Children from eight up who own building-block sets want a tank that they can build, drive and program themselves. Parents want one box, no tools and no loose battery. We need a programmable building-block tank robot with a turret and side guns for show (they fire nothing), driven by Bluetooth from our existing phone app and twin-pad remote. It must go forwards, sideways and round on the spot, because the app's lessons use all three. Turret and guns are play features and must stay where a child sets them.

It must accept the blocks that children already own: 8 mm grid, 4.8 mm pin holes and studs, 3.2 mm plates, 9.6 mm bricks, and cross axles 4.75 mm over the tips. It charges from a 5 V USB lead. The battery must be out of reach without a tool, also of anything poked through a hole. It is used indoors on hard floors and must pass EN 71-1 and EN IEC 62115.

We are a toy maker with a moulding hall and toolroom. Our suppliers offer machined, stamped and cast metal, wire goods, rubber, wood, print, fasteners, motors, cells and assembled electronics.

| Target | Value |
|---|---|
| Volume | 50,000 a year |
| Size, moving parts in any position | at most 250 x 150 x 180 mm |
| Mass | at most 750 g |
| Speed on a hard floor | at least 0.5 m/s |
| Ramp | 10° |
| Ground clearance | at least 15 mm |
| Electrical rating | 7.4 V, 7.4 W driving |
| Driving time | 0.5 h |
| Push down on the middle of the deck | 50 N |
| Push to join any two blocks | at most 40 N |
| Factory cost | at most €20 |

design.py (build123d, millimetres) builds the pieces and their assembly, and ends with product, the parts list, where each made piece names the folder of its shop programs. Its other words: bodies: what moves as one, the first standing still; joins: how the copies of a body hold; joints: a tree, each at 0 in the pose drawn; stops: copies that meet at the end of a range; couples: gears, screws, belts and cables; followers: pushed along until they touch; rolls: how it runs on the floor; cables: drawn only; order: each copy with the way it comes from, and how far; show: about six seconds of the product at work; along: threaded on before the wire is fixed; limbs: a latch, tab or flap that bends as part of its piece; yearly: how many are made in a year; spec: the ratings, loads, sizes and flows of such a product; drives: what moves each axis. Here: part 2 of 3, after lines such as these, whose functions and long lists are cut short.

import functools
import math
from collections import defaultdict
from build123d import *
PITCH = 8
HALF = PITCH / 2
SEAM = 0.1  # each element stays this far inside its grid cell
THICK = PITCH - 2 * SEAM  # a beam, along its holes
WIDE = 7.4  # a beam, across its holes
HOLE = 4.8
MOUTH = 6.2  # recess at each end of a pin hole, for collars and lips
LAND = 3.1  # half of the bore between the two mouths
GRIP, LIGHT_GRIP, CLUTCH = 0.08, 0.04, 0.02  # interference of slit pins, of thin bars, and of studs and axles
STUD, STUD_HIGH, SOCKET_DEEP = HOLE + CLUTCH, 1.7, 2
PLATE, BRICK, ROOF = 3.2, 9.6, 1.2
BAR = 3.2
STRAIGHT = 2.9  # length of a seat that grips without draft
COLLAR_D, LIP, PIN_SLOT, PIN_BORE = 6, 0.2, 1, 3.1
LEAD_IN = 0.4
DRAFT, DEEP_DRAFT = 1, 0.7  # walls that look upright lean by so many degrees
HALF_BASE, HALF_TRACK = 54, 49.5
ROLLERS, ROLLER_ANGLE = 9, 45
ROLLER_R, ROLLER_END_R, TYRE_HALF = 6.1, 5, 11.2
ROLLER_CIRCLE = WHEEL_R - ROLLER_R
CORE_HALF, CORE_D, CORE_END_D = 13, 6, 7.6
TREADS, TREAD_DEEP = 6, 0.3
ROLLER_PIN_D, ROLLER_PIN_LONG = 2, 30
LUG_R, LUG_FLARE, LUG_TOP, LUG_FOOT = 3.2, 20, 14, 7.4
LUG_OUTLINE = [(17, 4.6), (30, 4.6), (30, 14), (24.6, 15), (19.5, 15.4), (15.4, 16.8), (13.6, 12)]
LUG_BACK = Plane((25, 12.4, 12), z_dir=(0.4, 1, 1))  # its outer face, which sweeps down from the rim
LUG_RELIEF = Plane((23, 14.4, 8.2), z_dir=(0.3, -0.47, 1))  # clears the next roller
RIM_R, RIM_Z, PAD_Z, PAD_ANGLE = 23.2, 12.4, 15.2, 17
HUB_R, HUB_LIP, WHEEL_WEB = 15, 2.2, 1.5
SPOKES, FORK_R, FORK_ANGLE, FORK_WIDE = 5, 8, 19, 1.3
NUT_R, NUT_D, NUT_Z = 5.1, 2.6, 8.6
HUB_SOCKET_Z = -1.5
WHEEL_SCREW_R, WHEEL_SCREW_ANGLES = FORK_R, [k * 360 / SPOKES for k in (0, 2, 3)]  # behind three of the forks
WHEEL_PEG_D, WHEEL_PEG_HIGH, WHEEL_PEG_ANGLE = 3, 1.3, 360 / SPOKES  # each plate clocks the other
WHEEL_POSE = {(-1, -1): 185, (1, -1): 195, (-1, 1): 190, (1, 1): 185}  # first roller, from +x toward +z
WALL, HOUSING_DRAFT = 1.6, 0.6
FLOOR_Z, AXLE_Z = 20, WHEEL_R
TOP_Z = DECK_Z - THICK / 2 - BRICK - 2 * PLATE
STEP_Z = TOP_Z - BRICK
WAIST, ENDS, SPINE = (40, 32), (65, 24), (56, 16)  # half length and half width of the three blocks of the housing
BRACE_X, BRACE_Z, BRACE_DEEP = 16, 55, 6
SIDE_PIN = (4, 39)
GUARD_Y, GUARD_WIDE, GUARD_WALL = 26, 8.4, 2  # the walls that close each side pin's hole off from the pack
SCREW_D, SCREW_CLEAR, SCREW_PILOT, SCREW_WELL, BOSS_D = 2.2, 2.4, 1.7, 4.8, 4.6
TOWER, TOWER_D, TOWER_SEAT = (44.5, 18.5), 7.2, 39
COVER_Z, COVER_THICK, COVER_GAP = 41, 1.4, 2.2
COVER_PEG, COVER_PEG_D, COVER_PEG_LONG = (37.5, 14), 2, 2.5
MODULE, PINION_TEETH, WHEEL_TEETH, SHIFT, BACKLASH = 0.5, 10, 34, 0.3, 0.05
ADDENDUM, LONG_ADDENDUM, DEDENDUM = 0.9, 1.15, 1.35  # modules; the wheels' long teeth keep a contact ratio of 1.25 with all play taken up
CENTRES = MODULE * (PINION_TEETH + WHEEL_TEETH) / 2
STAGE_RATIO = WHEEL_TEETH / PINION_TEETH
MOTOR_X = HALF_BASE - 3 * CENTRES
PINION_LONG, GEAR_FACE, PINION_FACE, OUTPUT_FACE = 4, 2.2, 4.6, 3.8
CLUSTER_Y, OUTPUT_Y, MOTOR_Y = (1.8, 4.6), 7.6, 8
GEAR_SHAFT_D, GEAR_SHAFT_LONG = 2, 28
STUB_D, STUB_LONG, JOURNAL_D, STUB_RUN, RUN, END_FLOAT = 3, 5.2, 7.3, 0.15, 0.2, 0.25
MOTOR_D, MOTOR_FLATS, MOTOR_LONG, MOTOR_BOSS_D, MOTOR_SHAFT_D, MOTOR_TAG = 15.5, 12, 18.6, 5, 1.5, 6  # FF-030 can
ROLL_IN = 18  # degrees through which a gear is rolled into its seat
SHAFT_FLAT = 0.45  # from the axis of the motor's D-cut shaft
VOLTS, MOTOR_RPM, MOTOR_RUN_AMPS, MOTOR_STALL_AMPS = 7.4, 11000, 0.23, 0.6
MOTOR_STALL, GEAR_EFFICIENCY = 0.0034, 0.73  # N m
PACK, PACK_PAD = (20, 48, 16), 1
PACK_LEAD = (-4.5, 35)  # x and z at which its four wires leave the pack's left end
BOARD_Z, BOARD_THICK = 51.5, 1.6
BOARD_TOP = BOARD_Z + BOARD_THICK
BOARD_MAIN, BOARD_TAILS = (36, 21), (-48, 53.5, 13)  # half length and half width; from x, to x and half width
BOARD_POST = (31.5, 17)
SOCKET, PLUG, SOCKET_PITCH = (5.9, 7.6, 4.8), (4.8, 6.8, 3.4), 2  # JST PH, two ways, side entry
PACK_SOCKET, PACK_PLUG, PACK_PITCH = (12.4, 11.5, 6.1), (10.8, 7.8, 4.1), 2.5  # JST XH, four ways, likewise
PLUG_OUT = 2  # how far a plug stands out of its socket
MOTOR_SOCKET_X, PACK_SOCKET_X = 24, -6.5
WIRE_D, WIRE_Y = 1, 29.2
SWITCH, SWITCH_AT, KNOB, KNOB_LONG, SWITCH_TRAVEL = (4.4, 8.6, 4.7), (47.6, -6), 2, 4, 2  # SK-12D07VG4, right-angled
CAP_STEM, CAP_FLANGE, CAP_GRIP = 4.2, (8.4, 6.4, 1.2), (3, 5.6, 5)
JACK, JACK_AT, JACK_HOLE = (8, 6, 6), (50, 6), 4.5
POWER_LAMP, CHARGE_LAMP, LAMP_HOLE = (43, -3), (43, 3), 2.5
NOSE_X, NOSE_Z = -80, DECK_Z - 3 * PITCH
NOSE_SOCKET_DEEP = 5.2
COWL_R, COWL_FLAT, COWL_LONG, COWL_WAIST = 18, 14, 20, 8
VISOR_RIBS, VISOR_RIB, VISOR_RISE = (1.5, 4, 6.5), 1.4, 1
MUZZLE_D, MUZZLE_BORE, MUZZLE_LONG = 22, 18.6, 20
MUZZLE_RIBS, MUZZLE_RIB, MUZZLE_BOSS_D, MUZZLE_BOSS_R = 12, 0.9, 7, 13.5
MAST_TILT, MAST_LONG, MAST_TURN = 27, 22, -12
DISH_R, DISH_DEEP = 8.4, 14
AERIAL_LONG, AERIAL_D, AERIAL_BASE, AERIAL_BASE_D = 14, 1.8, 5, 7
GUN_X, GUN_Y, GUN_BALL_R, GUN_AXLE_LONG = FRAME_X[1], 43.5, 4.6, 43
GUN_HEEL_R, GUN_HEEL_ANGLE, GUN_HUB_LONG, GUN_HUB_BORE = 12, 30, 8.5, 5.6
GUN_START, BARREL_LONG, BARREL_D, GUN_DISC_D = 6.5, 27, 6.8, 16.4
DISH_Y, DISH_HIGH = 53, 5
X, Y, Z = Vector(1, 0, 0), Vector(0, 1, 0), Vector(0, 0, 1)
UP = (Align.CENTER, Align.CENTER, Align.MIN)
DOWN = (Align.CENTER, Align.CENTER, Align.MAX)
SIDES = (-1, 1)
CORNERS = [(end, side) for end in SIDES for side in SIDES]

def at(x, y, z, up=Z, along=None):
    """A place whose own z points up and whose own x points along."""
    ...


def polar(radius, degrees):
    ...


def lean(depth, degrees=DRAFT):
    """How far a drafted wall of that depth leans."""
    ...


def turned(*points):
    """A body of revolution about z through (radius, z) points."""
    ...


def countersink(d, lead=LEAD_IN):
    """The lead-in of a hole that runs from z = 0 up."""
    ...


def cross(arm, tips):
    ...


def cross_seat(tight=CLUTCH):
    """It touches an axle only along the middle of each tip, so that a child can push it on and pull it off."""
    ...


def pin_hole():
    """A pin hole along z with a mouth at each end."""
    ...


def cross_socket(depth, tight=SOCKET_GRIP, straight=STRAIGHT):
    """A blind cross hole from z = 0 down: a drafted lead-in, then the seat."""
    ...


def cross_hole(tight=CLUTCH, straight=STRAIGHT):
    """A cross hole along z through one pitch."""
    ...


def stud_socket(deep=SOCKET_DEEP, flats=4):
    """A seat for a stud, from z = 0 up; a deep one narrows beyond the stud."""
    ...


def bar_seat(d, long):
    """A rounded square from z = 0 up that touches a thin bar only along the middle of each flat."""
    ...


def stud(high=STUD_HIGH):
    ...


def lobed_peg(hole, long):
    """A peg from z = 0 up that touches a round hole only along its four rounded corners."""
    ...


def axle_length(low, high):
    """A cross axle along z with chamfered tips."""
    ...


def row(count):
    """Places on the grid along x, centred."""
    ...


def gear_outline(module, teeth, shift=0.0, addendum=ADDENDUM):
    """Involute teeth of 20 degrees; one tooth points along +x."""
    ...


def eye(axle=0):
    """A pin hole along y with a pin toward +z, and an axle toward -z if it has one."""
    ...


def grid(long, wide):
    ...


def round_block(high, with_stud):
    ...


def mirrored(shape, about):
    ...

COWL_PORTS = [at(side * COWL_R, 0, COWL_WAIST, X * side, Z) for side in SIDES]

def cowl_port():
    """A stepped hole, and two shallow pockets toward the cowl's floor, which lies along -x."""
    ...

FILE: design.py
def make_cannon_cowl():
    """Along +z from its floor; flats and studs toward y."""
    with BuildPart() as part:
        with BuildSketch(Plane.XZ):
            with BuildLine():
                ThreePointArc((COWL_R - 1.4, -WALL), (COWL_R - 0.4, COWL_WAIST / 2 - 0.8), (COWL_R, COWL_WAIST))
                ThreePointArc((COWL_R, COWL_WAIST), (COWL_R - 0.5, (COWL_WAIST + COWL_LONG) / 2), (COWL_R - 1.6, COWL_LONG))
                Polyline((COWL_R - 1.6, COWL_LONG), (0, COWL_LONG), (0, -WALL), (COWL_R - 1.4, -WALL))
            make_face()
        revolve(axis=Axis.Z)
        with BuildSketch(Plane.XY.offset(COWL_WAIST)):
            Rectangle(3 * COWL_R, 2 * COWL_FLAT)
        extrude(amount=COWL_LONG, both=True, taper=DEEP_DRAFT, mode=Mode.INTERSECT)
        with BuildSketch(Plane.XY.offset(COWL_LONG)):
            Circle(COWL_R - 3.2)
            Rectangle(3 * COWL_R, 2 * (COWL_FLAT - 1.7), mode=Mode.INTERSECT)
        extrude(amount=COWL_LONG, dir=-Z, taper=1.2, mode=Mode.SUBTRACT)
        add(turned((0, -WALL), (WIDE / 2 + 0.1, -WALL), (WIDE / 2, -THICK), (0, -THICK)))
        with Locations(at(0, 0, -THICK, -Z)):
            add(cross_socket(THICK), mode=Mode.SUBTRACT)
        with Locations(*COWL_PORTS):
            add(cowl_port(), mode=Mode.SUBTRACT)
        with Locations(*(at(x, COWL_FLAT - SEAM, COWL_WAIST, Y) for x, _ in row(2))):
            add(stud(STUD_HIGH + SEAM))
    return part.part


MUZZLE_HOLE_Z = 11


def make_muzzle():
    """Along +z from the inside of its floor, with fine ribs, and a hollow boss on each side."""
    r = MUZZLE_D / 2
    with BuildPart() as part:
        add(turned((0, -THICK), (WIDE / 2, -THICK), (WIDE / 2 + 0.1, -WALL), (r + 0.3, -WALL), (r, MUZZLE_LONG - 0.4), (r - 0.4, MUZZLE_LONG), (MUZZLE_BORE / 2, MUZZLE_LONG), (MUZZLE_BORE / 2 - 0.3, 0), (0, 0)))
        with BuildSketch(Plane.XY.offset(-WALL)):
            with PolarLocations(r, MUZZLE_RIBS, start_angle=180 / MUZZLE_RIBS):
                RegularPolygon(MUZZLE_RIB, 4)
        extrude(amount=MUZZLE_LONG + 1, taper=DEEP_DRAFT)
        with Locations(*(at(0, 0, MUZZLE_HOLE_Z, X * side) for side in SIDES)):
            add(turned((0, r - 1.2), (MUZZLE_BOSS_D / 2 + 0.1, r - 1.2), (MUZZLE_BOSS_D / 2, MUZZLE_BOSS_R), (0, MUZZLE_BOSS_R)))
        with Locations(at(0, 0, -THICK, -Z)):
            add(cross_socket(THICK), mode=Mode.SUBTRACT)
        with Locations((0, 0, MUZZLE_HOLE_Z)):
            Cylinder(HOLE / 2, 2 * MUZZLE_D, rotation=(0, 90, 0), mode=Mode.SUBTRACT)
    return part.part


def make_visor():
    """A wedge plate over the cannon, with a fin at each wing and three rising ribs between them; its seats lie on x = 0."""
    with BuildPart() as part:
        with BuildSketch():
            Polygon((-12, -8), (1, -16), (8, -16), (8, 16), (1, 16), (-12, 8), align=None)
        extrude(amount=PLATE, taper=DRAFT)
        for z, long in ((PLATE, 8), (2 * PLATE, 2)):
            with BuildSketch(Plane.XY.offset(z)):
                with Locations((7.8 - long / 2 - (z - PLATE) / 2, 13.6)):
                    Rectangle(long, 2.8 - (z - PLATE) / 2)
        fin = loft(ruled=True)
        mirror(fin, about=Plane.XZ)
        for k, x in enumerate(VISOR_RIBS, 1):
            with BuildSketch(Plane.XY.offset(PLATE)):
                with Locations((x, 0)):
                    Rectangle(VISOR_RIB, 3 * PITCH - 2)
            extrude(amount=k * VISOR_RISE, taper=3)
        with Locations(*((0, y) for y, _ in row(2))):
            add(stud_socket(), mode=Mode.SUBTRACT)
    return part.part


MAST = at(0, 0, PLATE, Vector(*polar(1, 180 - MAST_TILT), 0).rotate(Axis.X, 90), Y)


def make_dish_mast():
    """A round tile with a bar that leans toward -x."""
    with BuildPart() as part:
        add(round_block(PLATE, False))
        with Locations(MAST):
            add(turned((0, -1), (2.1, -0.5), (2.1, 8), ((BAR + LIGHT_GRIP) / 2, 8), ((BAR + LIGHT_GRIP) / 2, MAST_LONG - 0.3), (BAR / 2 - 0.3, MAST_LONG), (0, MAST_LONG)))
        add(stud_socket(STUD_HIGH + SEAM), mode=Mode.SUBTRACT)
    return part.part


def make_radar_dish():
    with BuildPart() as part:
        add(turned((0, 0), (2.9, 0), (3.1, 3), (4, 3.4), (4.2, 5), (DISH_R - 0.1, DISH_DEEP - 1), (DISH_R, DISH_DEEP), (DISH_R - 1.8, DISH_DEEP), (2.9, 6), (BAR / 2 + 0.25, 6), (BAR / 2 + 0.2, STRAIGHT), (0, STRAIGHT)))
        add(bar_seat(BAR, STRAIGHT), mode=Mode.SUBTRACT)
    return part.part


def make_aerial_base():
    with BuildPart() as part:
        with BuildSketch(Plane.XZ):
            with BuildLine():
                Polyline((1.2, AERIAL_BASE), (0, AERIAL_BASE), (0, 0), (AERIAL_BASE_D / 2, 0), (AERIAL_BASE_D / 2, 2.4))
                RadiusArc((AERIAL_BASE_D / 2, 2.4), (1.2, AERIAL_BASE), -2.8)
            make_face()
        revolve(axis=Axis.Z)
        add(stud_socket(), mode=Mode.SUBTRACT)
        add(bar_seat(AERIAL_D, AERIAL_BASE), mode=Mode.SUBTRACT)
    return part.part


def make_aerial():
    with BuildPart() as part:
        Cylinder((AERIAL_D + LIGHT_GRIP) / 2, AERIAL_LONG + 1, align=UP)
        with Locations((0, 0, AERIAL_LONG + 1)):
            Sphere(BAR / 2)
    return part.part


# ---------------------------------------------------------------- side guns


def make_gun_mount():
    """An eye along y with a pin toward +z. Its hub runs on toward +y to carry the dish, and its heel stops the lowered gun under the fairing."""
    r, bore = THICK / 2, GUN_HUB_BORE / 2
    with BuildPart() as part:
        add(eye())
        with BuildSketch(Plane.XZ):
            with BuildLine():
                heel = [polar(GUN_HEEL_R, way * GUN_HEEL_ANGLE - 90) for way in (-1, 0, 1)]
                ThreePointArc(*heel)
                Polyline(heel[2], (2, 0), (-2, 0), heel[0])
            make_face()
            Polygon((-1.3, -5.6), (-2.7, -9.4), (2.7, -9.4), (1.3, -5.6), align=None, mode=Mode.SUBTRACT)
        extrude(amount=r, dir=-Y, taper=DRAFT)
        with Locations(at(0, 0, 0, Y)):
            add(turned((0, -r), (r - lean(r), -r), (r, 0), (r - lean(GUN_HUB_LONG, DEEP_DRAFT), GUN_HUB_LONG), (0, GUN_HUB_LONG)))
            add(turned((0, -HALF), (MOUTH / 2, -HALF), (MOUTH / 2 - 0.05, -LAND), (HOLE / 2, -LAND), (HOLE / 2, LAND), (bore - 0.05, LAND), (bore, GUN_HUB_LONG - STRAIGHT),
                       (bore, GUN_HUB_LONG), (0, GUN_HUB_LONG)), mode=Mode.SUBTRACT)
    return part.part


def make_gun_ball():
    """A ball with a pin hole along z, and the barrels' axle toward +x."""
    with BuildPart() as part:
        with BuildSketch(Plane.XZ):
            with BuildLine():
                ThreePointArc((HALF, -THICK / 2), (GUN_BALL_R, 0), (HALF, THICK / 2))
                Polyline((HALF, THICK / 2), (0, THICK / 2), (0, -THICK / 2), (HALF, -THICK / 2))
            make_face()
        revolve(axis=Axis.Z)
        with Locations(at(0, 0, 0, X)):
            Cylinder(COLLAR_D / 2, GUN_START, align=UP)
            add(axle_length(0, GUN_AXLE_LONG))
        add(pin_hole(), mode=Mode.SUBTRACT)
    return part.part


def make_gun_disc():
    """A round plate, 2 by 2, with a cross hole."""
    with BuildPart() as part:
        with BuildSketch():
            Circle(GUN_DISC_D / 2)
        extrude(amount=PLATE, taper=DEEP_DRAFT)
        with PolarLocations(HALF * math.sqrt(2), 4, start_angle=45):
            add(stud_socket(flats=3), mode=Mode.SUBTRACT)
            with Locations((0, 0, PLATE)):
                add(stud())
        with PolarLocations(GUN_DISC_D / 2, 4, start_angle=45):
            Box(4, 3.6, SOCKET_DEEP, align=UP, mode=Mode.SUBTRACT)
        with Locations(at(0, 0, 0, -Z)):
            add(cross_socket(PLATE + 0.2), mode=Mode.SUBTRACT)
    return part.part


def make_gun_barrel():
    """A stepped tube with a seat at its foot and a hollow stud at its head."""
    foot = [(BARREL_D / 2, 0), (BARREL_D / 2, 2.4), (2.5, 3.2), (2.5, 10), (1.9, 10.4)]
    head = [(1.9, BARREL_LONG - 10.4), (2.5, BARREL_LONG - 10), (2.6, BARREL_LONG - 2), (BARREL_D / 2, BARREL_LONG - 1.2), (BARREL_D / 2, BARREL_LONG)]
    with BuildPart() as part:
        add(turned((0, 0), *foot, *head, (0, BARREL_LONG)))
        with Locations((0, 0, BARREL_LONG)):
            add(stud())
        add(stud_socket(STUD_HIGH + SEAM), mode=Mode.SUBTRACT)
        with Locations(at(0, 0, 0), at(0, 0, BARREL_LONG + STUD_HIGH, -Z)):
            add(turned((0, 0), (1.4, 0), (1.2, 8.5), (0, 8.5)), mode=Mode.SUBTRACT)
    return part.part


DISH_HUB = DISH_Y - GUN_Y - GUN_HUB_LONG  # from the rim down to the mount


def make_gun_dish():
    """3 by 3, with a stud above and a lobed peg below that goes into the mount's hub, beyond the pivot pin."""
    r = 1.5 * PITCH - SEAM
    with BuildPart() as part:
        with BuildSketch(Plane.XZ):
            with BuildLine():
                Polyline((7.6, DISH_HIGH), (0, DISH_HIGH), (0, -DISH_HUB), (3.4, -DISH_HUB), (3.5, DISH_HIGH - 1.3), (7.2, DISH_HIGH - 1.3))
                RadiusArc((7.2, DISH_HIGH - 1.3), (r - 1.3, 0.9), 12)
                Polyline((r - 1.3, 0.9), (r - 1.3, 0), (r, 0), (r, 1.4))
                RadiusArc((r, 1.4), (7.6, DISH_HIGH), -13)
            make_face()
        revolve(axis=Axis.Z)
        with Locations((0, 0, DISH_HIGH)):
            add(stud())
        with Locations(at(0, 0, -DISH_HUB, -Z)):
            add(lobed_peg(GUN_HUB_BORE, STRAIGHT))
        add(turned((0, -DISH_HUB - 1.4), (1.3, -DISH_HUB - 1.4), (1.5, DISH_HIGH + STUD_HIGH), (0, DISH_HIGH + STUD_HIGH)), mode=Mode.SUBTRACT)
    return part.part


def make_gun_dome():
    r = PITCH - SEAM
    with BuildPart() as part:
        with BuildSketch(Plane.XZ):
            with BuildLine():
                Polyline((2.8, PLATE), (0, PLATE), (0, 0), (r, 0), (r, 1))
                RadiusArc((r, 1), (2.8, PLATE), -14)
            make_face()
        revolve(axis=Axis.Z)
        with Locations((0, 0, PLATE)):
            add(stud())
        add(stud_socket(), mode=Mode.SUBTRACT)
    return part.part


# ---------------------------------------------------------------- mecanum wheels; the axle is z, and +z looks outboard


def roller_axis(k, hand):
    """The k-th roller's place, with z along its pin."""
    return Rot(Z=360 * k / ROLLERS) * Pos(ROLLER_CIRCLE, 0, 0) * Rot(X=-hand * ROLLER_ANGLE)


LUG_FACE = Plane(roller_axis(0, 1)).offset(CORE_HALF + RUN)


def on_pin(along, across):
    """(y, z) of a point so far along the first roller's pin and so far across it, outboard."""
    return tuple(Vector(along, across).rotate(Axis.Z, 90 - ROLLER_ANGLE))[:2]


def lug_prism():
    """The outline of a roller's lug and of the fin that trails from it, drafted toward the other plate."""
    with BuildPart() as part:
        with BuildSketch(Plane.XY.offset(LUG_TOP)):
            Polygon(*LUG_OUTLINE, align=None)
        extrude(amount=PITCH, dir=-Z, taper=1.5)
    return part.part


def lug_post():
    """Seen along the pin, a lug is round at its tip and flares into the rim."""
    tip = [polar(LUG_R, way * (90 - LUG_FLARE)) for way in SIDES]
    root = [Vector(point) + Vector(polar(2 * PITCH, way * (180 - LUG_FLARE))) for point, way in zip(tip, SIDES)]
    with BuildPart() as part:
        with BuildSketch(LUG_FACE):
            with BuildLine():
                ThreePointArc(tip[0], (LUG_R, 0), tip[1])
                Polyline(tip[1], root[1], root[0], tip[0])
            make_face()
        extrude(amount=2 * PITCH)
        split(bisect_by=LUG_BACK, keep=Keep.BOTTOM)
        fillet([edge for edge in part.faces().filter_by(LUG_BACK)[0].edges() if edge.center().X > HUB_R], 1.2)
    return part.part


def lug():
    """It faces the roller's end squarely. The pin is pressed between the walls of a pocket, which opens toward the other plate and is chamfered all along its mouth."""
    end, r, tight, face = ROLLER_PIN_LONG / 2 + 0.1, ROLLER_PIN_D / 2, (ROLLER_PIN_D - LIGHT_GRIP) / 2, CORE_HALF + RUN
    with BuildPart() as part:
        add(lug_prism())
        add(lug_post(), mode=Mode.INTERSECT)
        for plane in (Plane.XY.offset(LUG_FOOT), LUG_RELIEF):
            split(bisect_by=plane, keep=Keep.TOP)
        with BuildSketch(Plane.YZ.offset(ROLLER_CIRCLE)):
            Polygon(on_pin(CORE_HALF - 1, r), on_pin(end, r), on_pin(end, -r), (on_pin(end, -r)[0] + 0.1, 5), (on_pin(CORE_HALF - 1, r)[0], 5), align=None)
        extrude(amount=tight, both=True, mode=Mode.SUBTRACT)
        with BuildSketch(Plane((ROLLER_CIRCLE, *on_pin(face, r)), x_dir=X, z_dir=(0, *on_pin(0, -1)))):
            Polygon((-tight, -LEAD_IN), (tight, -LEAD_IN), (tight + 2 * LEAD_IN, LEAD_IN), (-tight - 2 * LEAD_IN, LEAD_IN), align=None)
        extrude(amount=PITCH, mode=Mode.SUBTRACT)
    return part.part


def pad():
    """A raised, bevelled pad with a shallow pocket."""
    with BuildPart() as part:
        for z, inner, narrow, wide in ((RIM_Z, 15.6, 3.6, 7), (PAD_Z, 17.4, 2.4, 4.4)):
            with BuildSketch(Plane.XY.offset(z)):
                Polygon((inner, -narrow), (RIM_R + 1, -wide), (RIM_R + 1, wide), (inner, narrow), align=None)
        loft(ruled=True)
        add(turned((0, RIM_Z), (RIM_R - 0.05, RIM_Z), (RIM_R - 0.2, PAD_Z - 1), (RIM_R - 0.8, PAD_Z), (0, PAD_Z)), mode=Mode.INTERSECT)
        with BuildSketch(Plane.XY.offset(PAD_Z)):
            Polygon((18.2, -1.7), (21.4, -2.6), (21.4, 2.6), (18.2, 1.7), align=None)
        extrude(amount=0.7, dir=-Z, taper=20, mode=Mode.SUBTRACT)
    return part.part


@functools.cache
def wheel_plate():
    """Half of a wheel: web, drum, rim and nine lugs. Two are screwed back to back."""
    bore = HUB_R + 0.15
    with BuildPart() as part:
        add(turned((HALF, 0), (bore + 1.5, 0), (bore + 1.9, 9.6), (19, 11.5), (RIM_R, 11.7), (RIM_R, 12.7), (RIM_R - 0.6, 13.3), (17.4, 14.3), (bore, RIM_Z), (bore - 0.2, WHEEL_WEB), (HALF, WHEEL_WEB)))
        with PolarLocations(0, ROLLERS):
            add(lug())
        with PolarLocations(0, ROLLERS, start_angle=PAD_ANGLE):
            add(pad())
        with Locations(*(polar(WHEEL_SCREW_R, angle) for angle in WHEEL_SCREW_ANGLES)):
            Cylinder(SCREW_CLEAR / 2, 2 * WHEEL_WEB, mode=Mode.SUBTRACT)
        with Locations(polar(WHEEL_SCREW_R, WHEEL_PEG_ANGLE)):
            add(turned((0, 0), (WHEEL_PEG_D / 2, 0), (WHEEL_PEG_D / 2, 0.3 - WHEEL_PEG_HIGH), (WHEEL_PEG_D / 2 - 0.3, -WHEEL_PEG_HIGH), (0, -WHEEL_PEG_HIGH)))
        with Locations(polar(WHEEL_SCREW_R, -WHEEL_PEG_ANGLE)):
            Cylinder((WHEEL_PEG_D + RUN) / 2, 2 * WHEEL_WEB, mode=Mode.SUBTRACT)
    return part.part


def make_wheel_plate_a():
    return wheel_plate()


def make_wheel_plate_b():
    return mirrored(wheel_plate(), Plane.XZ)


def forked_spoke():
    """Seen along the axle: a stem toward +x that forks to the rim."""
    stem = [(3, 1), (FORK_R, 1.9), (FORK_R + 0.9, 1.2)]
    with BuildSketch() as sketch:
        Polygon(*((x, -y) for x, y in stem), *reversed(stem), align=None)
        for way in SIDES:
            root, tip = Vector(FORK_R, way * 1.2), Vector(polar(HUB_R - 1.4, way * FORK_ANGLE))
            SlotCenterPoint((root + tip) / 2, tip, FORK_WIDE)
    return sketch.sketch


def make_wheel_hub():
    """A cup with five forked spokes that dip toward five mock nuts, a screw boss behind each fork, and a tube that takes the axle."""
    floor, foot, lip, boss = WHEEL_WEB + 1.3, HUB_SOCKET_Z - THICK / 2, HUB_R - HUB_LIP, 9.8
    with BuildPart() as part:
        add(turned((0, foot), (WIDE / 2, foot), (WIDE / 2 + 0.15, WHEEL_WEB), (HUB_R - 0.2, WHEEL_WEB), (HUB_R, RIM_Z - 0.5), (HUB_R - 0.5, RIM_Z), (lip + 0.3, RIM_Z), (lip + 0.1, RIM_Z - 0.6),
                   (FORK_R - 0.4, RIM_Z - 0.6), (WIDE / 2, NUT_Z + 0.6), (WIDE / 2 - 0.1, RIM_Z - 1), (0, RIM_Z - 1)))
        with BuildSketch(Plane.XY.offset(RIM_Z)):
            Circle(lip)
            Circle(WIDE / 2 + 0.1, mode=Mode.SUBTRACT)
            with PolarLocations(0, SPOKES):
                add(forked_spoke(), mode=Mode.SUBTRACT)
        extrude(amount=RIM_Z - floor, dir=-Z, taper=DEEP_DRAFT, mode=Mode.SUBTRACT)
        with PolarLocations(NUT_R - 0.4, SPOKES, start_angle=180 / SPOKES):
            add(turned((0, WHEEL_WEB), (2.3, WHEEL_WEB), (2.1, 4), (0, 4)))
        with BuildSketch(Plane.XY.offset(4)):
            with PolarLocations(NUT_R, SPOKES, start_angle=180 / SPOKES):
                RegularPolygon(NUT_D / 2, 6, major_radius=False, rotation=30)
        extrude(amount=NUT_Z - 4, taper=DRAFT)
        with PolarLocations(WHEEL_SCREW_R, SPOKES):
            add(turned((0, WHEEL_WEB), (BOSS_D / 2 + 0.15, WHEEL_WEB), (BOSS_D / 2, boss), (0, boss)))
            add(turned((0, 0), (SCREW_PILOT / 2 + 0.08, 0), (SCREW_PILOT / 2 - 0.05, 8.7), (0, 8.7)), mode=Mode.SUBTRACT)
        with Locations((0, 0, HUB_SOCKET_Z)):
            add(cross_hole(), mode=Mode.SUBTRACT)
        add(turned((0, HUB_SOCKET_Z + HALF), (2.55, HUB_SOCKET_Z + HALF), (2.7, RIM_Z), (0, RIM_Z)), mode=Mode.SUBTRACT)
    return part.part


def make_roller_core():
    half = [(CORE_D / 2, TYRE_HALF), (CORE_END_D / 2, TYRE_HALF), (CORE_END_D / 2, CORE_HALF - 0.5), (CORE_END_D / 2 - 0.5, CORE_HALF), (ROLLER_PIN_D / 2 + 0.22, CORE_HALF)]
    with BuildPart() as part:
        add(turned(*half, ((ROLLER_PIN_D + RUN) / 2, 0), *((r, -z) for r, z in reversed(half))))
    return part.part


def roller_body(under):
    with BuildPart() as part:
        with BuildSketch(Plane.XZ):
            with BuildLine():
                ThreePointArc((ROLLER_END_R - under, -TYRE_HALF), (ROLLER_R - under, 0), (ROLLER_END_R - under, TYRE_HALF))
                Polyline((ROLLER_END_R - under, TYRE_HALF), (CORE_D / 2, TYRE_HALF), (CORE_D / 2, -TYRE_HALF), (ROLLER_END_R - under, -TYRE_HALF))
            make_face()
        revolve(axis=Axis.Z)
    return part.part


def make_roller_tyre():
    """A barrel that keeps the wheel's outline round, with two staggered rows of shallow treads."""
    with BuildPart() as part:
        add(roller_body(0))
        for side in SIDES:
            with BuildSketch(Plane.XY.offset(side * 0.6)):
                with PolarLocations(ROLLER_R, TREADS, start_angle=30 + side * 15):
                    Rectangle(4, 1.8)
            extrude(amount=side * (TYRE_HALF - 2.4), mode=Mode.SUBTRACT)
        add(roller_body(TREAD_DEEP))
    return part.part


def dowel(d, long):
    """ISO 2338, from z = 0 up."""
    return turned((0, 0), (d / 2 - 0.2, 0), (d / 2, 0.2), (d / 2, long - 0.2), (d / 2 - 0.2, long), (0, long))


def make_roller_pin():
    return dowel(ROLLER_PIN_D, ROLLER_PIN_LONG)


def tapping_screw(long):
    """Pan head, 2.2 mm, with a cross recess."""
    with BuildPart() as part:
        add(turned((0, -long), (0.2, -long), (SCREW_D / 2, 1.75 - long), (SCREW_D / 2, 0), (2.1, 0), (2.1, 1.05), (1.4, 1.8), (0, 1.8)))
        extrude(Plane.XY.offset(0.9) * cross(0.5, 2.2), amount=1, mode=Mode.SUBTRACT)
    return part.part


def make_long_screw():
    return tapping_screw(9.5)


def make_short_screw():
    return tapping_screw(6.5)


# ---------------------------------------------------------------- wheel drives; each turns about its own z


def make_motor():
    """The front face is z = 0, and the can lies toward +z. Its inside is drawn solid round the shaft."""
    with BuildPart() as part:
        with BuildSketch():
            Circle(MOTOR_D / 2)
            Rectangle(MOTOR_D, MOTOR_FLATS, mode=Mode.INTERSECT)
        extrude(amount=MOTOR_LONG)
        with Locations((0, 0, -1)):
            Cylinder(MOTOR_BOSS_D / 2, MOTOR_LONG + 2, align=UP)
        with Locations(*((side * MOTOR_TAG, 0, MOTOR_LONG) for side in SIDES)):
            Box(0.4, 1.6, 2.4, align=UP)
        Cylinder(MOTOR_SHAFT_D / 2 + 0.02, 2 * MOTOR_LONG, mode=Mode.SUBTRACT)
    return part.part


def make_motor_shaft():
    with BuildPart() as part:
        with Locations((0, 0, CLUSTER_Y[0] - MOTOR_Y + 0.2)):
            add(dowel(MOTOR_SHAFT_D, MOTOR_Y + MOTOR_LONG - CLUSTER_Y[0] - 0.25))
        with Locations((SHAFT_FLAT, 0, CLUSTER_Y[0] - MOTOR_Y)):
            Box(1, 2, PINION_LONG + SEAM, align=(Align.MIN, Align.CENTER, Align.MIN), mode=Mode.SUBTRACT)
    return part.part


def make_pinion():
    """Its D-shaped bore is tight on the motor's shaft, and it stops at the end of the flat."""
    with BuildPart() as part:
        with BuildSketch():
            add(gear_outline(MODULE, PINION_TEETH, SHIFT))
            Circle((MOTOR_SHAFT_D - LIGHT_GRIP / 2) / 2, mode=Mode.SUBTRACT)
            with Locations((SHAFT_FLAT + 0.25, 0)):
                Rectangle(0.5, MOTOR_SHAFT_D)
        extrude(amount=PINION_LONG)
        with Locations(at(0, 0, PINION_LONG, -Z)):
            add(countersink(MOTOR_SHAFT_D, 0.2), mode=Mode.SUBTRACT)
    return part.part


def make_cluster_gear():
    with BuildPart() as part:
        extrude(gear_outline(MODULE, WHEEL_TEETH, -SHIFT, LONG_ADDENDUM), amount=GEAR_FACE)
        extrude(Plane.XY.offset(GEAR_FACE) * gear_outline(MODULE, PINION_TEETH, SHIFT), amount=PINION_FACE)
        add(turned((2.4, 0), (6.4, 0), (6.3, 1), (2.5, 1)), mode=Mode.SUBTRACT)
        Cylinder(GEAR_SHAFT_D / 2 + 0.05, GEAR_FACE + PINION_FACE, align=UP, mode=Mode.SUBTRACT)
        add(countersink(GEAR_SHAFT_D, 0.3), mode=Mode.SUBTRACT)
    return part.part


OUTPUT_LONG = WAIST[1] - OUTPUT_Y + SEAM


def make_output_gear():
    """It runs on a stub and a journal. The wheel's axle sits in a straight cross socket inside the journal."""
    floor = OUTPUT_LONG - PITCH
    with BuildPart() as part:
        extrude(gear_outline(MODULE, WHEEL_TEETH, -SHIFT, LONG_ADDENDUM), amount=OUTPUT_FACE)
        add(turned((JOURNAL_D / 2 + 0.6, OUTPUT_FACE), (6.5, OUTPUT_FACE), (6.4, 1.8), (JOURNAL_D / 2 + 0.7, 1.8)), mode=Mode.SUBTRACT)
        add(turned((0, -STUB_LONG), (STUB_D / 2 - 0.3, -STUB_LONG), (STUB_D / 2, 0.3 - STUB_LONG), (STUB_D / 2, -2.4), (STUB_D / 2 + 0.1, 0), (JOURNAL_D / 2 + 0.25, 0), (JOURNAL_D / 2 + 0.25, OUTPUT_FACE), (JOURNAL_D / 2, OUTPUT_LONG - STRAIGHT), (JOURNAL_D / 2, OUTPUT_LONG), (0, OUTPUT_LONG)))
        extrude(Plane.XY.offset(floor) * cross_seat(), amount=PITCH, mode=Mode.SUBTRACT)
        with Locations((0, 0, OUTPUT_LONG)):
            add(cross_socket(STRAIGHT + 0.8, CLUTCH), mode=Mode.SUBTRACT)
        add(turned((0, OUTPUT_FACE), (0.95, OUTPUT_FACE), (1.2, floor), (0, floor)), mode=Mode.SUBTRACT)
    return part.part


def make_gear_shaft():
    return dowel(GEAR_SHAFT_D, GEAR_SHAFT_LONG)


# ---------------------------------------------------------------- power module, drawn in the product's own frame


def housing_outline(blocks, inset=0.0):
    with BuildSketch() as sketch:
        for x, y in blocks:
            RectangleRounded(2 * (x - inset), 2 * (y - inset), 1.5 if not inset else 0.5)
    return sketch.sketch


COVER_PEGS = [(COVER_PEG[0], side * COVER_PEG[1]) for side in SIDES]


def bearing_walls():
    """The walls that carry one end's motors and gears: (from x, to x, middle y, thickness)."""
    front, motor, first, second = MOTOR_X - 10, MOTOR_Y + MOTOR_LONG, MOTOR_X + CENTRES, MOTOR_X + 2 * CENTRES
    half = [(front, MOTOR_X + 7, MOTOR_Y - 0.85, 1.6), (front, MOTOR_X + 10, MOTOR_Y + 5.5, 1.6), (front, MOTOR_X + 10, motor - 3.5, 1.6), (MOTOR_X - 4.2, MOTOR_X + 4.2, motor + 0.85, 1.6),
            (MOTOR_X + 8.2, HALF_BASE + 7.5, 13.4, 3.6), (HALF_BASE - 4, HALF_BASE + 4, 3.4, 1.8),
            (first - 2, first + 2, 10.4, 3.2), (second - 1.6, second + 2, 2.9, 3)]
    with BuildSketch() as sketch:
        for x0, x1, y, thick in [(MOTOR_X - 2, HALF_BASE - 7, 0, 3.2), (HALF_BASE - 0.9, HALF_BASE + 0.9, 0, 6), *half, *((x0, x1, -y, thick) for x0, x1, y, thick in half)]:
            with Locations(((x0 + x1) / 2, y)):
                Rectangle(x1 - x0, thick)
        with Locations(*COVER_PEGS):
            Circle(BOSS_D / 2)
    return sketch.sketch


@functools.cache
def bearing_block(root):
    """Those walls, from their root's height to the axles', where a chamfer leads the gears in between them."""
    high = abs(AXLE_Z - root)
    with BuildPart() as part:
        extrude(Plane.XY.offset(AXLE_Z - high) * bearing_walls(), amount=high, taper=HOUSING_DRAFT)
        chamfer(part.edges().group_by(Axis.Z)[-1], 0.3)
    return part.part if root < AXLE_Z else mirrored(part.part, Plane.XY.offset(AXLE_Z))


def seat_flare(d, long):
    """The lead-in at both lips of a pair of half-round seats along z."""
    r = d / 2
    with BuildPart() as part:
        with BuildSketch():
            Polygon((r + 0.3, 0), (r - 0.3, 0.6), (0.3 - r, 0.6), (-r - 0.3, 0), (0.3 - r, -0.6), (r - 0.3, -0.6), align=None)
        extrude(amount=long / 2, both=True)
    return part.part


@functools.cache
def bearing_seats():
    """The room that one end's motors and shafts take in those walls. Each stub's end takes its wheel's inward thrust."""
    thrust = OUTPUT_Y - STUB_LONG - END_FLOAT
    with BuildPart() as part:
        for side in SIDES:
            with BuildSketch(Plane(at(MOTOR_X, side * MOTOR_Y, AXLE_Z, Y * side))):
                Circle(MOTOR_D / 2 + 0.05)
                Rectangle(MOTOR_D + 1, MOTOR_FLATS + 0.04, mode=Mode.INTERSECT)
            extrude(amount=MOTOR_LONG)
            with Locations(at(MOTOR_X, side * (MOTOR_Y - 2), AXLE_Z, Y * side)):
                Cylinder(MOTOR_BOSS_D / 2 + 0.02, MOTOR_LONG + 4, align=UP)
            with Locations(at(HALF_BASE, 0, AXLE_Z, Y * side)):
                add(turned((0, thrust), ((STUB_D + STUB_RUN) / 2, thrust), ((STUB_D + STUB_RUN) / 2, 6), (JOURNAL_D / 2 + 0.5, 6), (JOURNAL_D / 2 + 0.5, WAIST[1] - 3), ((JOURNAL_D + RUN) / 2, WAIST[1] - 3), ((JOURNAL_D + RUN) / 2, WAIST[1] + 1), (0, WAIST[1] + 1)))
        with Locations(*(at(HALF_BASE - k * CENTRES, 0, AXLE_Z, Y) for k in (1, 2))):
            Cylinder(GEAR_SHAFT_D / 2 + 0.01, GEAR_SHAFT_LONG + 2 * END_FLOAT)
        with Locations(*(at(HALF_BASE - k * CENTRES, 0, AXLE_Z, Y) for k in (1, 2))):
            add(seat_flare(GEAR_SHAFT_D, GEAR_SHAFT_LONG + 2 * END_FLOAT))
        with Locations(*(at(HALF_BASE, side * (thrust + STUB_D / 2), AXLE_Z, Y) for side in SIDES)):
            add(seat_flare(STUB_D + STUB_RUN, STUB_D))
    return part.part


def bearing_bosses(way):
    """The halves of the four wheel bearings that lie on one side of the joint between the shells."""
    with BuildPart() as part:
        with Locations(*(at(end * HALF_BASE, side * (ENDS[1] - 1), AXLE_Z, Y * side) for end, side in CORNERS)):
            add(turned((0, 0), (5.8, 0), (5.5, WAIST[1] - ENDS[1] + 0.9), (0, WAIST[1] - ENDS[1] + 0.9)))
        split(bisect_by=Plane.XY.offset(AXLE_Z), keep=Keep.TOP if way > 0 else Keep.BOTTOM)
    return part.part


TOWERS = [(end * TOWER[0], side * TOWER[1]) for end, side in CORNERS]


def make_base_shell():
    """A tray with the lower halves of all bearings, the pack's bay and four screw towers."""
    deep, floor = AXLE_Z - FLOOR_Z, FLOOR_Z + WALL
    with BuildPart() as part:
        extrude(Plane.XY.offset(AXLE_Z) * housing_outline((WAIST, ENDS)), amount=deep, dir=-Z, taper=DEEP_DRAFT)
        chamfer(part.edges().group_by(Axis.Z)[0], 0.6)
        extrude(Plane.XY.offset(AXLE_Z) * housing_outline((WAIST, ENDS), WALL), amount=deep - WALL, dir=-Z, taper=DEEP_DRAFT, mode=Mode.SUBTRACT)
        add(bearing_bosses(-1))
        with PolarLocations(0, 2):
            add(bearing_block(floor))
            with Locations(*(at(x, y, AXLE_Z, -Z) for x, y in COVER_PEGS)):
                add(turned((0, 0), (COVER_PEG_D / 2, 0), (COVER_PEG_D / 2, STRAIGHT), (COVER_PEG_D / 2 - 0.1, 6), (0, 6)), mode=Mode.SUBTRACT)
                add(countersink(COVER_PEG_D, 0.3), mode=Mode.SUBTRACT)
        with BuildSketch(Plane.XY.offset(floor)):  # the roots of the tongues, and the ends of the pack's bay
            with Locations(*((SIDE_PIN[0], side * (WAIST[1] - WALL - 0.7)) for side in SIDES)):
                Rectangle(12, 1.9)
            with GridLocations(2 * (WAIST[0] - WALL - 0.7), 2 * 26.6, 2, 2):
                Rectangle(1.9, 3)
            with GridLocations(1, PACK[1] + 2.4, 1, 2):
                Rectangle(PACK[0] - 2, 1.6)
        extrude(amount=deep - WALL, taper=DRAFT)
        with BuildSketch(Plane.XY.offset(AXLE_Z)):  # tongues that locate the top shell
            with Locations(*((SIDE_PIN[0], side * (WAIST[1] - WALL - 0.8)) for side in SIDES)):
                Rectangle(GUARD_WIDE - GUARD_WALL, 1.3)
            with GridLocations(2 * (WAIST[0] - WALL - 0.8), 2 * 26.6, 2, 2):
                Rectangle(1.3, 2.6)
        extrude(amount=2.5, taper=3)
        with Locations(*TOWERS):
            add(turned((0, floor), (TOWER_D / 2 + 0.7, floor), (TOWER_D / 2 + 0.55, AXLE_Z), (TOWER_D / 2 + 0.05, AXLE_Z), (TOWER_D / 2 - 0.1, COVER_Z), (0, COVER_Z)))
            add(turned((0, FLOOR_Z), (SCREW_WELL / 2 + 0.25, FLOOR_Z), (SCREW_WELL / 2, TOWER_SEAT), (SCREW_CLEAR / 2, TOWER_SEAT), (SCREW_CLEAR / 2, COVER_Z), (0, COVER_Z)), mode=Mode.SUBTRACT)
        with PolarLocations(0, 2):
            add(bearing_seats(), mode=Mode.SUBTRACT)
    return part.part


def make_gear_cover():
    """The upper halves of one end's bearings, with two pegs that align them, under a roof that the case screws clamp and that carries the board"""
    roof, peg = COVER_Z + COVER_THICK, (COVER_PEG_D + CLUTCH) / 2
    with BuildPart() as part:
        with BuildSketch(Plane.XY.offset(COVER_Z)):
            for x0, x1, y in ((MOTOR_X - 10, WAIST[0] - 4, MOTOR_Y + MOTOR_LONG + 1.7), (MOTOR_X, ENDS[0] - COVER_GAP, ENDS[1] - COVER_GAP)):
                with Locations(((x0 + x1) / 2, 0)):
                    Rectangle(x1 - x0, 2 * y)
            with Locations(*((TOWER[0], side * TOWER[1]) for side in SIDES)):
                Circle(SCREW_CLEAR / 2, mode=Mode.SUBTRACT)
        extrude(amount=COVER_THICK)
        add(bearing_block(COVER_Z))
        with Locations(*(at(x, y, AXLE_Z, -Z) for x, y in COVER_PEGS)):
            add(turned((0, 0), (peg, 0), (peg, COVER_PEG_LONG - 0.3), (peg - 0.3, COVER_PEG_LONG), (0, COVER_PEG_LONG)))
            add(turned((0, AXLE_Z - roof), (1.2, AXLE_Z - roof), (1, -4), (0, -4)), mode=Mode.SUBTRACT)
        with Locations(*((BOARD_POST[0], side * BOARD_POST[1]) for side in SIDES)):
            add(turned((0, roof), (BOSS_D / 2 + 0.35, roof), (BOSS_D / 2 + 0.2, BOARD_Z), (0, BOARD_Z)))
            add(turned((0, roof + 2), (SCREW_PILOT / 2 - 0.05, roof + 2), (SCREW_PILOT / 2 + 0.03, BOARD_Z - LEAD_IN), (SCREW_D / 2 + 0.1, BOARD_Z), (0, BOARD_Z)), mode=Mode.SUBTRACT)
        with Locations(*((TOWER[0], side * TOWER[1]) for side in SIDES)):
            add(turned((0, AXLE_Z), (TOWER_D / 2 + 0.25, AXLE_Z), (TOWER_D / 2 + 0.1, COVER_Z), (0, COVER_Z)), mode=Mode.SUBTRACT)
        add(bearing_seats(), mode=Mode.SUBTRACT)
    return part.part

def studded(x, y):
    """The height of the housing's top at a place on the grid, if a stud stands there. None stands before the nose's socket, the switch or the charging socket."""
    inside = lambda block: abs(x) < block[0] - 1 and abs(y) < block[1]
    if inside(WAIST) or inside(SPINE):
        return None if x > WAIST[0] and abs(y) < SPINE[1] else TOP_Z
    return STEP_Z if inside(ENDS) and abs(y) > (PITCH if x < 0 else SPINE[1]) else None


NOSE_PIN_Z = NOSE_Z - PITCH
BRACE_SOCKETS = [at(end * BRACE_X, side * WAIST[1], BRACE_Z, Y * side) for end, side in CORNERS]
NOSE_SOCKET = at(-ENDS[0], 0, NOSE_PIN_Z, -X)
JACK_Z, SWITCH_Z = BOARD_TOP + JACK[2] / 2, BOARD_TOP + SWITCH[2] / 2
SWITCH_SLOT = (CAP_STEM + SWITCH_TRAVEL + 3 * RUN, CAP_STEM + 3 * RUN)
BOARD_HOLES = [(end * BOARD_POST[0], side * BOARD_POST[1]) for end, side in CORNERS]


def make_top_shell():
    """A studded hood in two heights, with cross sockets for the nose and the skirts. No wire is fast to it."""
    with BuildPart() as part:
        for inset, mode in ((0, Mode.ADD), (WALL, Mode.SUBTRACT)):
            extrude(Plane.XY.offset(AXLE_Z) * housing_outline((WAIST, ENDS), inset), amount=STEP_Z - AXLE_Z - inset, taper=HOUSING_DRAFT, mode=mode)
            extrude(Plane.XY.offset(AXLE_Z) * housing_outline((WAIST, SPINE), inset), amount=TOP_Z - AXLE_Z - inset, taper=HOUSING_DRAFT, mode=mode)
        add(bearing_bosses(1))
        with Locations(*((x, y, studded(x, y)) for x, y in grid(16, 8) if studded(x, y))):
            add(stud())
        for z, places, long in ((TOP_Z, [(end * BRACE_X, side * (WAIST[1] - 4.2), 0) for end, side in CORNERS], 6.4), (STEP_Z + 1.4, [(3.8 - ENDS[0], 0, 90)], 6)):
            with BuildSketch(Plane.XY.offset(z - 0.5)):
                with Locations(*(Pos(x, y) * Rot(Z=turn) for x, y, turn in places)):
                    Rectangle(WIDE + 0.2, long)
            extrude(amount=z - 0.5 - (BRACE_Z if z == TOP_Z else NOSE_PIN_Z) + 3.5, dir=-Z, taper=DRAFT)
        with Locations(*BRACE_SOCKETS):
            add(cross_socket(BRACE_DEEP), mode=Mode.SUBTRACT)
        with Locations(NOSE_SOCKET):
            add(cross_socket(NOSE_SOCKET_DEEP), mode=Mode.SUBTRACT)
        for side in SIDES:  # each side pin's hole ends in a closed well, so that nothing pushed through it reaches the pack
            with BuildSketch(Plane.XY.offset(TOP_Z - 0.5)):
                with Locations((SIDE_PIN[0], side * GUARD_Y)):
                    Rectangle(GUARD_WIDE + GUARD_WALL, GUARD_WALL)
                    with Locations((0, side * 2.6)):
                        with GridLocations(GUARD_WIDE, 1, 2, 1):
                            Rectangle(GUARD_WALL, 5.2)
            extrude(amount=TOP_Z - 0.5 - AXLE_Z, dir=-Z, taper=HOUSING_DRAFT)
            with Locations(at(SIDE_PIN[0], side * WAIST[1], SIDE_PIN[1], Y)):
                Cylinder(HOLE / 2, 2 * WALL + 1, mode=Mode.SUBTRACT)
        with Locations(*TOWERS):
            foot = COVER_Z + COVER_THICK
            add(turned((0, foot), (BOSS_D / 2, foot), (BOSS_D / 2 + 0.15, STEP_Z - 1), (0, STEP_Z - 1)))
            add(turned((0, foot), (SCREW_D / 2 + 0.1, foot), (SCREW_PILOT / 2, foot + LEAD_IN), (SCREW_PILOT / 2, STEP_Z - 1.4), (0, STEP_Z - 1.4)), mode=Mode.SUBTRACT)
        with Locations(at(SPINE[0], SWITCH_AT[1], SWITCH_Z, X)):  # power switch, lamps and charging socket
            Box(*SWITCH_SLOT, 2 * WALL + 2, mode=Mode.SUBTRACT)
        with Locations((*POWER_LAMP, TOP_Z), (*CHARGE_LAMP, TOP_Z)):
            Cylinder(LAMP_HOLE / 2, 2 * WALL + 1, mode=Mode.SUBTRACT)
        with Locations(at(SPINE[0], JACK_AT[1], JACK_Z, X)):
            Cylinder(JACK_HOLE / 2, 2 * WALL + 2, mode=Mode.SUBTRACT)
        with PolarLocations(0, 2):
            add(bearing_seats(), mode=Mode.SUBTRACT)
    return part.part


def board_outline():
    (x, y), (front, rear, tail) = BOARD_MAIN, BOARD_TAILS
    half = [(front, tail), (-x, tail), (-x, y), (x, y), (x, tail), (rear, tail)]
    return [(u, -v) for u, v in half] + half[::-1]


def make_main_board():
    with BuildPart() as part:
        with BuildSketch() as outline:
            Polygon(*board_outline(), align=None)
            fillet(outline.vertices(), 1)
            with Locations(*BOARD_HOLES):
                Circle(SCREW_CLEAR / 2, mode=Mode.SUBTRACT)
        extrude(amount=BOARD_THICK)
    return part.part


def make_battery_pack():
    with BuildPart() as part:
        Box(*PACK, align=UP)
        fillet(part.edges().filter_by(Axis.Y), 2.5)
    return part.part


def make_foam_pad():
    with BuildPart() as part:
        Box(PACK[0] - 5, PACK[1] - 8, PACK_PAD, align=UP)
    return part.part


def socket(size, plug):
    """Its back is the origin and its mouth looks along +y; a key slot lets the plug in one way only."""
    back = (Align.CENTER, Align.MIN, Align.MIN)
    with BuildPart() as part:
        Box(*size, align=back)
        with Locations((0, size[1] + PLUG_OUT - plug[1], (size[2] - plug[2]) / 2)):
            Box(*plug, align=back, mode=Mode.SUBTRACT)
            Box(1.2, plug[1], size[2], align=back, mode=Mode.SUBTRACT)
    return part.part


def plug(size, body):
    """In its socket's frame, with a key and a flange to pull it by."""
    long = (Align.CENTER, Align.MAX, Align.CENTER)
    with BuildPart() as part:
        with Locations((0, size[1] + PLUG_OUT, size[2] / 2)):
            Box(body[0] + LIGHT_GRIP, body[1], body[2] + LIGHT_GRIP, align=long)
            Box(size[0] - SEAM, 1, size[2] - 0.4, align=long)
            Box(1, body[1], body[2] / 2 + 0.5, align=(Align.CENTER, Align.MAX, Align.MIN))
    return part.part


def make_socket():
    return socket(SOCKET, PLUG)


def make_pack_socket():
    return socket(PACK_SOCKET, PACK_PLUG)


def make_plug():
    return plug(SOCKET, PLUG)


def make_pack_plug():
    return plug(PACK_SOCKET, PACK_PLUG)


def make_power_switch():
    """Its knob looks along +x."""
    with BuildPart() as part:
        Box(*SWITCH, align=UP)
        with Locations((SWITCH[0] / 2, 0, SWITCH[2] / 2)):
            Box(2, KNOB + SWITCH_TRAVEL, KNOB + SEAM, mode=Mode.SUBTRACT)
    return part.part


def make_switch_knob():
    with BuildPart() as part:
        Box(KNOB, KNOB, KNOB_LONG + 1, align=UP)
    return part.part


CAP_X = SPINE[0] + SEAM  # the back of the cap's flange
CAP_SEAT = CAP_X - SWITCH_AT[0] - SWITCH[0] / 2 - KNOB_LONG  # from there in to the knob's tip


def make_switch_cap():
    """A finger grip toward +z, and a stem that goes through the rear wall onto the switch's knob"""
    with BuildPart() as part:
        Box(*CAP_FLANGE, align=UP)
        with BuildSketch(Plane.XY.offset(CAP_FLANGE[2])):
            RectangleRounded(*CAP_GRIP[:2], 0.8)
        extrude(amount=CAP_GRIP[2], taper=2)
        with BuildSketch():
            Rectangle(CAP_STEM, CAP_STEM)
        extrude(amount=CAP_SEAT + STRAIGHT, dir=-Z, taper=DRAFT)
        with Locations((0, 0, -CAP_SEAT)):
            Box(KNOB - LIGHT_GRIP, KNOB - LIGHT_GRIP, STRAIGHT, align=DOWN, mode=Mode.SUBTRACT)
        with BuildSketch(Plane.XY.offset(-CAP_SEAT - STRAIGHT)):
            Rectangle(KNOB + LEAD_IN, KNOB + LEAD_IN)
        extrude(amount=LEAD_IN, taper=35, mode=Mode.SUBTRACT)
    return part.part


def make_charging_socket():
    with BuildPart() as part:
        Box(*JACK, align=UP)
        with Locations(at(JACK[0] / 2, 0, JACK[2] / 2, -X)):
            add(turned((0.35, 0), (1.4, 0), (1.4, 7), (0.35, 7)), mode=Mode.SUBTRACT)
    return part.part


# ---------------------------------------------------------------- the build: where each copy lies, what it grips and how it goes in

PLACES = defaultdict(list)  # piece: the places of its copies
BODIES = defaultdict(list, hull=[])
JOINS, JOINTS, STOPS, LIMBS, COUPLES, DRIVES, TYRES, CABLES = ([] for _ in range(8))


class Stage:
    """One run of building steps, in a frame of its own. All but the first stage are built aside and then fitted."""

    def __init__(self, name, frame=Location(), body="hull"):
        self.name, self.frame, self.body, self.steps = name, frame, body, []

    def way(self, vector):
        return [round(v, 5) for v in (self.frame * Pos(vector)).position - self.frame.position]

    def point(self, *xyz):
        return [round(v, 4) for v in (self.frame * Pos(*xyz)).position]

    def copy(self, piece, place, *grips, body=None, how="press"):
        PLACES[piece].append(self.frame * place)
        name = f"{piece}-{len(PLACES[piece])}"
        BODIES[body or self.body].append(name)
        JOINS.extend([name, other, how] for other in grips)
        return name

    def step(self, names, way, travel=30, **more):
        self.steps.append({"put": names, **({"from": self.way(way), "travel": travel} if self.steps else {}), **more})

    def put(self, piece, place, *grips, way=None, travel=30, **words):
        """Sets a copy on those that it grips. It comes from its own +z unless a way is given."""
        name = self.copy(piece, place, *grips, **words)
        self.step([name], way or Plane(place).z_dir, travel)
        return name

    def fit(self, stages, way, travel=60, **more):
        for stage in stages:
            self.steps.append({"group": stage.name, "steps": stage.steps})
        first = not any("put" in step for step in self.steps)
        self.steps.append({"put": ["@" + stage.name for stage in stages], **({} if first or "path" in more else {"from": self.way(way), "travel": travel}), **more})


def grip(first, *others):
    JOINS.extend([first, other, "press"] for other in others)


def hinge(name, on, stage, place, **more):
    JOINTS.append({"name": name, "type": "hinge", "on": on, "moves": name, "at": stage.point(place.position), "axis": stage.way(Plane(place).z_dir), **more})


def corner(end, side):
    return f"{'front' if end < 0 else 'rear'} {'left' if side < 0 else 'right'}"


def hand_of(side):
    return "left" if side < 0 else "right"


def axle_at(x, y, side, degrees):
    """A place on a transverse axis at the wheels' height, looking outboard; its own x is turned from +x toward +z."""
    c, s = polar(1, degrees)
    return at(x, side * y, AXLE_Z, Y * side, Vector(c, 0, s))


def meshing(degrees, toward):
    """How a pinion stands that meshes with a wheel at that angle; toward is the way from the wheel to the pinion."""
    return toward + 180 + 180 / PINION_TEETH - (degrees - toward) * STAGE_RATIO


def rolled_in(end, k):
    """The way in for the gear k stages from the wheel: down beside the pinion that drives it, across into mesh, and rolled round that pinion into its seat."""
    pitch_point = end * (HALF_BASE - k * CENTRES - MODULE * WHEEL_TEETH / 2)
    return {"turn": {"at": [pitch_point, 0, AXLE_Z], "axis": [0, -end, 0], "angle": ROLL_IN}, "path": [[end, 0, 0.5], [0, 0, 30]]}


def build_gear_train(robot, end):
    """Both drives of one end. The motors, each shaft with its two clusters, and the output gears are laid in their seats one after another."""
    inward, places, bodies, gears, motors = 90 + 90 * end, {}, {}, {}, {}
    for side in SIDES:
        angles = [WHEEL_POSE[end, side]]
        for _ in range(3):
            angles.append(meshing(angles[-1], inward))
        spots = zip((OUTPUT_Y, CLUSTER_Y[1], CLUSTER_Y[0], CLUSTER_Y[0] + SEAM), angles)
        places[side] = [axle_at(end * (HALF_BASE - k * CENTRES), y, side, angle) for k, (y, angle) in enumerate(spots)]
        bodies[side] = [f"{corner(end, side)} {part}" for part in ("wheel", "second gear", "first gear", "rotor")]
        motor, rotor = Stage(f"{corner(end, side)} motor"), bodies[side][3]
        can, shaft = motor.copy("Motor", axle_at(end * MOTOR_X, MOTOR_Y, side, 0)), motor.copy("Motor shaft", axle_at(end * MOTOR_X, MOTOR_Y, side, angles[3]), body=rotor)
        motor.step([can, shaft], Z)
        gears[side], motors[side] = {3: motor.put("Pinion", places[side][3], shaft, way=Y * -side, body=rotor)}, [can, shaft]
        robot.fit([motor], Z, 30)
    for k in (2, 1):
        spindle = Stage(f"{corner(end, 1).split()[0]} spindle {k}")
        spindle.put("Gear shaft", at(end * (HALF_BASE - k * CENTRES), -GEAR_SHAFT_LONG / 2, AXLE_Z, Y))
        for side in SIDES:
            gears[side][k] = spindle.put("Cluster gear", places[side][k], body=bodies[side][k])
        robot.fit([spindle], Z, **rolled_in(end, k))
    for side in SIDES:
        gears[side][0] = robot.copy("Output gear", places[side][0], body=bodies[side][0])
        robot.steps.append({"put": [gears[side][0]], **rolled_in(end, 0)})
        for k, body in enumerate(bodies[side]):
            hinge(body, "hull", robot, at(*places[side][k].position, -Y))
            if k:
                COUPLES.append({"follows": body, "drive": bodies[side][k - 1], "ratio": -STAGE_RATIO, "between": [gears[side][k], gears[side][k - 1]]})
        stall = MOTOR_STALL * STAGE_RATIO**3 * GEAR_EFFICIENCY
        DRIVES.append({"joint": bodies[side][0], "by": motors[side], "rated": round(stall / 3, 3), "peak": round(stall, 3), "speed": round(MOTOR_RPM * 6 / STAGE_RATIO**3)})
    return {side: gears[side][0] for side in SIDES}


def lead(colours, *points):
    """Wires side by side along x, through (x, y, z, direction, pitch) points."""
    for k, colour in enumerate(colours):
        through = [["hull", [round(v, 2) for v in (x + pitch * (k - (len(colours) - 1) / 2), y, z)], list(way)] for x, y, z, way, pitch in points]
        CABLES.append({"d": WIRE_D, "finish": f"{colour} plastic", "through": through})


def motor_lead(end, side):
    """Straight up from the motor's tags to the socket above it; it is too short to reach any other."""
    x, plug_y, level = end * MOTOR_SOCKET_X, BOARD_MAIN[1] + PLUG_OUT, BOARD_TOP + SOCKET[2] / 2
    lead(("red", "black"),
         (end * MOTOR_X, side * (MOTOR_Y + MOTOR_LONG + 2.2), AXLE_Z + 0.8, Z, 2 * MOTOR_TAG),
         (x, side * WIRE_Y, level - (WIRE_Y - plug_y), Z, SOCKET_PITCH),
         (x, side * plug_y, level, Y * -side, SOCKET_PITCH))


def pack_lead():
    """Minus, thermistor, the tap between the cells, and plus."""
    plug_y, level, bend = BOARD_MAIN[1] + PLUG_OUT, BOARD_TOP + PACK_SOCKET[2] / 2, 4 * WIRE_D
    x, z, y = *PACK_LEAD, PACK[1] / 2 + bend
    lead(("black", "white", "blue", "red"),
         (x, -PACK[1] / 2, z, -Y, 1.5),
         (x, -y, z + bend, Z, 1.5),
         (PACK_SOCKET_X, -y, level - (y - plug_y), Z, PACK_PITCH),
         (PACK_SOCKET_X, -plug_y, level, Y, PACK_PITCH))


def socket_place(x, side, size):
    """On top of the board, with its mouth at the edge, looking outward."""
    return at(x, side * (BOARD_MAIN[1] - size[1]), BOARD_TOP, Z, X * side)


def build_board(robot):
    """The board is screwed onto the gear covers, and the five leads are plugged in while all of it lies open."""
    board = Stage("board")
    card = board.put("Main board", at(0, 0, BOARD_Z))
    switch = board.copy("Power switch", at(*SWITCH_AT, BOARD_TOP), card, how="solder")
    knob = board.copy("Switch knob", at(SWITCH_AT[0] + SWITCH[0] / 2 - 1, SWITCH_AT[1] + SWITCH_TRAVEL / 2, SWITCH_Z, X), body="power")
    board.step([switch, knob], Z)
    JOINTS.append({"name": "power", "type": "slide", "on": "hull", "moves": "power", "at": [*SWITCH_AT, SWITCH_Z], "axis": [0, 1, 0], "range": [-SWITCH_TRAVEL, 0], "holds_by": [switch, knob]})
    STOPS.extend({"joint": "power", "at": stop, "between": [knob, switch]} for stop in (-SWITCH_TRAVEL, 0))
    board.put("Charging socket", at(*JACK_AT, BOARD_TOP), card, how="solder")
    sockets = [("Socket", "Plug", socket_place(end * MOTOR_SOCKET_X, side, SOCKET)) for end, side in CORNERS] + [("Pack socket", "Pack plug", socket_place(PACK_SOCKET_X, -1, PACK_SOCKET))]
    housings = [board.put(female, place, card, how="solder") for female, _, place in sockets]
    robot.fit([board], Z, 30)
    robot.step([robot.copy("Short screw", at(x, y, BOARD_TOP)) for x, y in BOARD_HOLES], Z)
    for (_, male, place), housing in zip(sockets, housings):
        robot.put(male, place, housing, way=Plane(place).y_dir, travel=20)
    for end, side in CORNERS:
        motor_lead(end, side)
    pack_lead()
    return knob


def build_power_module(robot):
    base = robot.put("Base shell", at(0, 0, 0))
    pad = robot.put("Foam pad", at(0, 0, FLOOR_Z + WALL), base, how="glue")
    robot.put("Battery pack", at(0, 0, FLOOR_Z + WALL + PACK_PAD), pad, how="glue")
    outputs = {}
    for end in SIDES:
        outputs[end] = build_gear_train(robot, end)
        robot.put("Gear cover", at(0, 0, 0, Z, X * end), base, travel=40)
    knob = build_board(robot)
    shell = robot.put("Top shell", at(0, 0, 0), travel=50)
    robot.step([robot.copy("Long screw", at(x, y, TOWER_SEAT, -Z)) for x, y in TOWERS], -Z, 40)
    robot.put("Switch cap", at(CAP_X, SWITCH_AT[1] + SWITCH_TRAVEL / 2, SWITCH_Z, X), knob, body="power")
    for side in SIDES:
        robot.put("Short pin", at(SIDE_PIN[0], side * WAIST[1], SIDE_PIN[1], Y * side, Z), shell)
    return shell, outputs
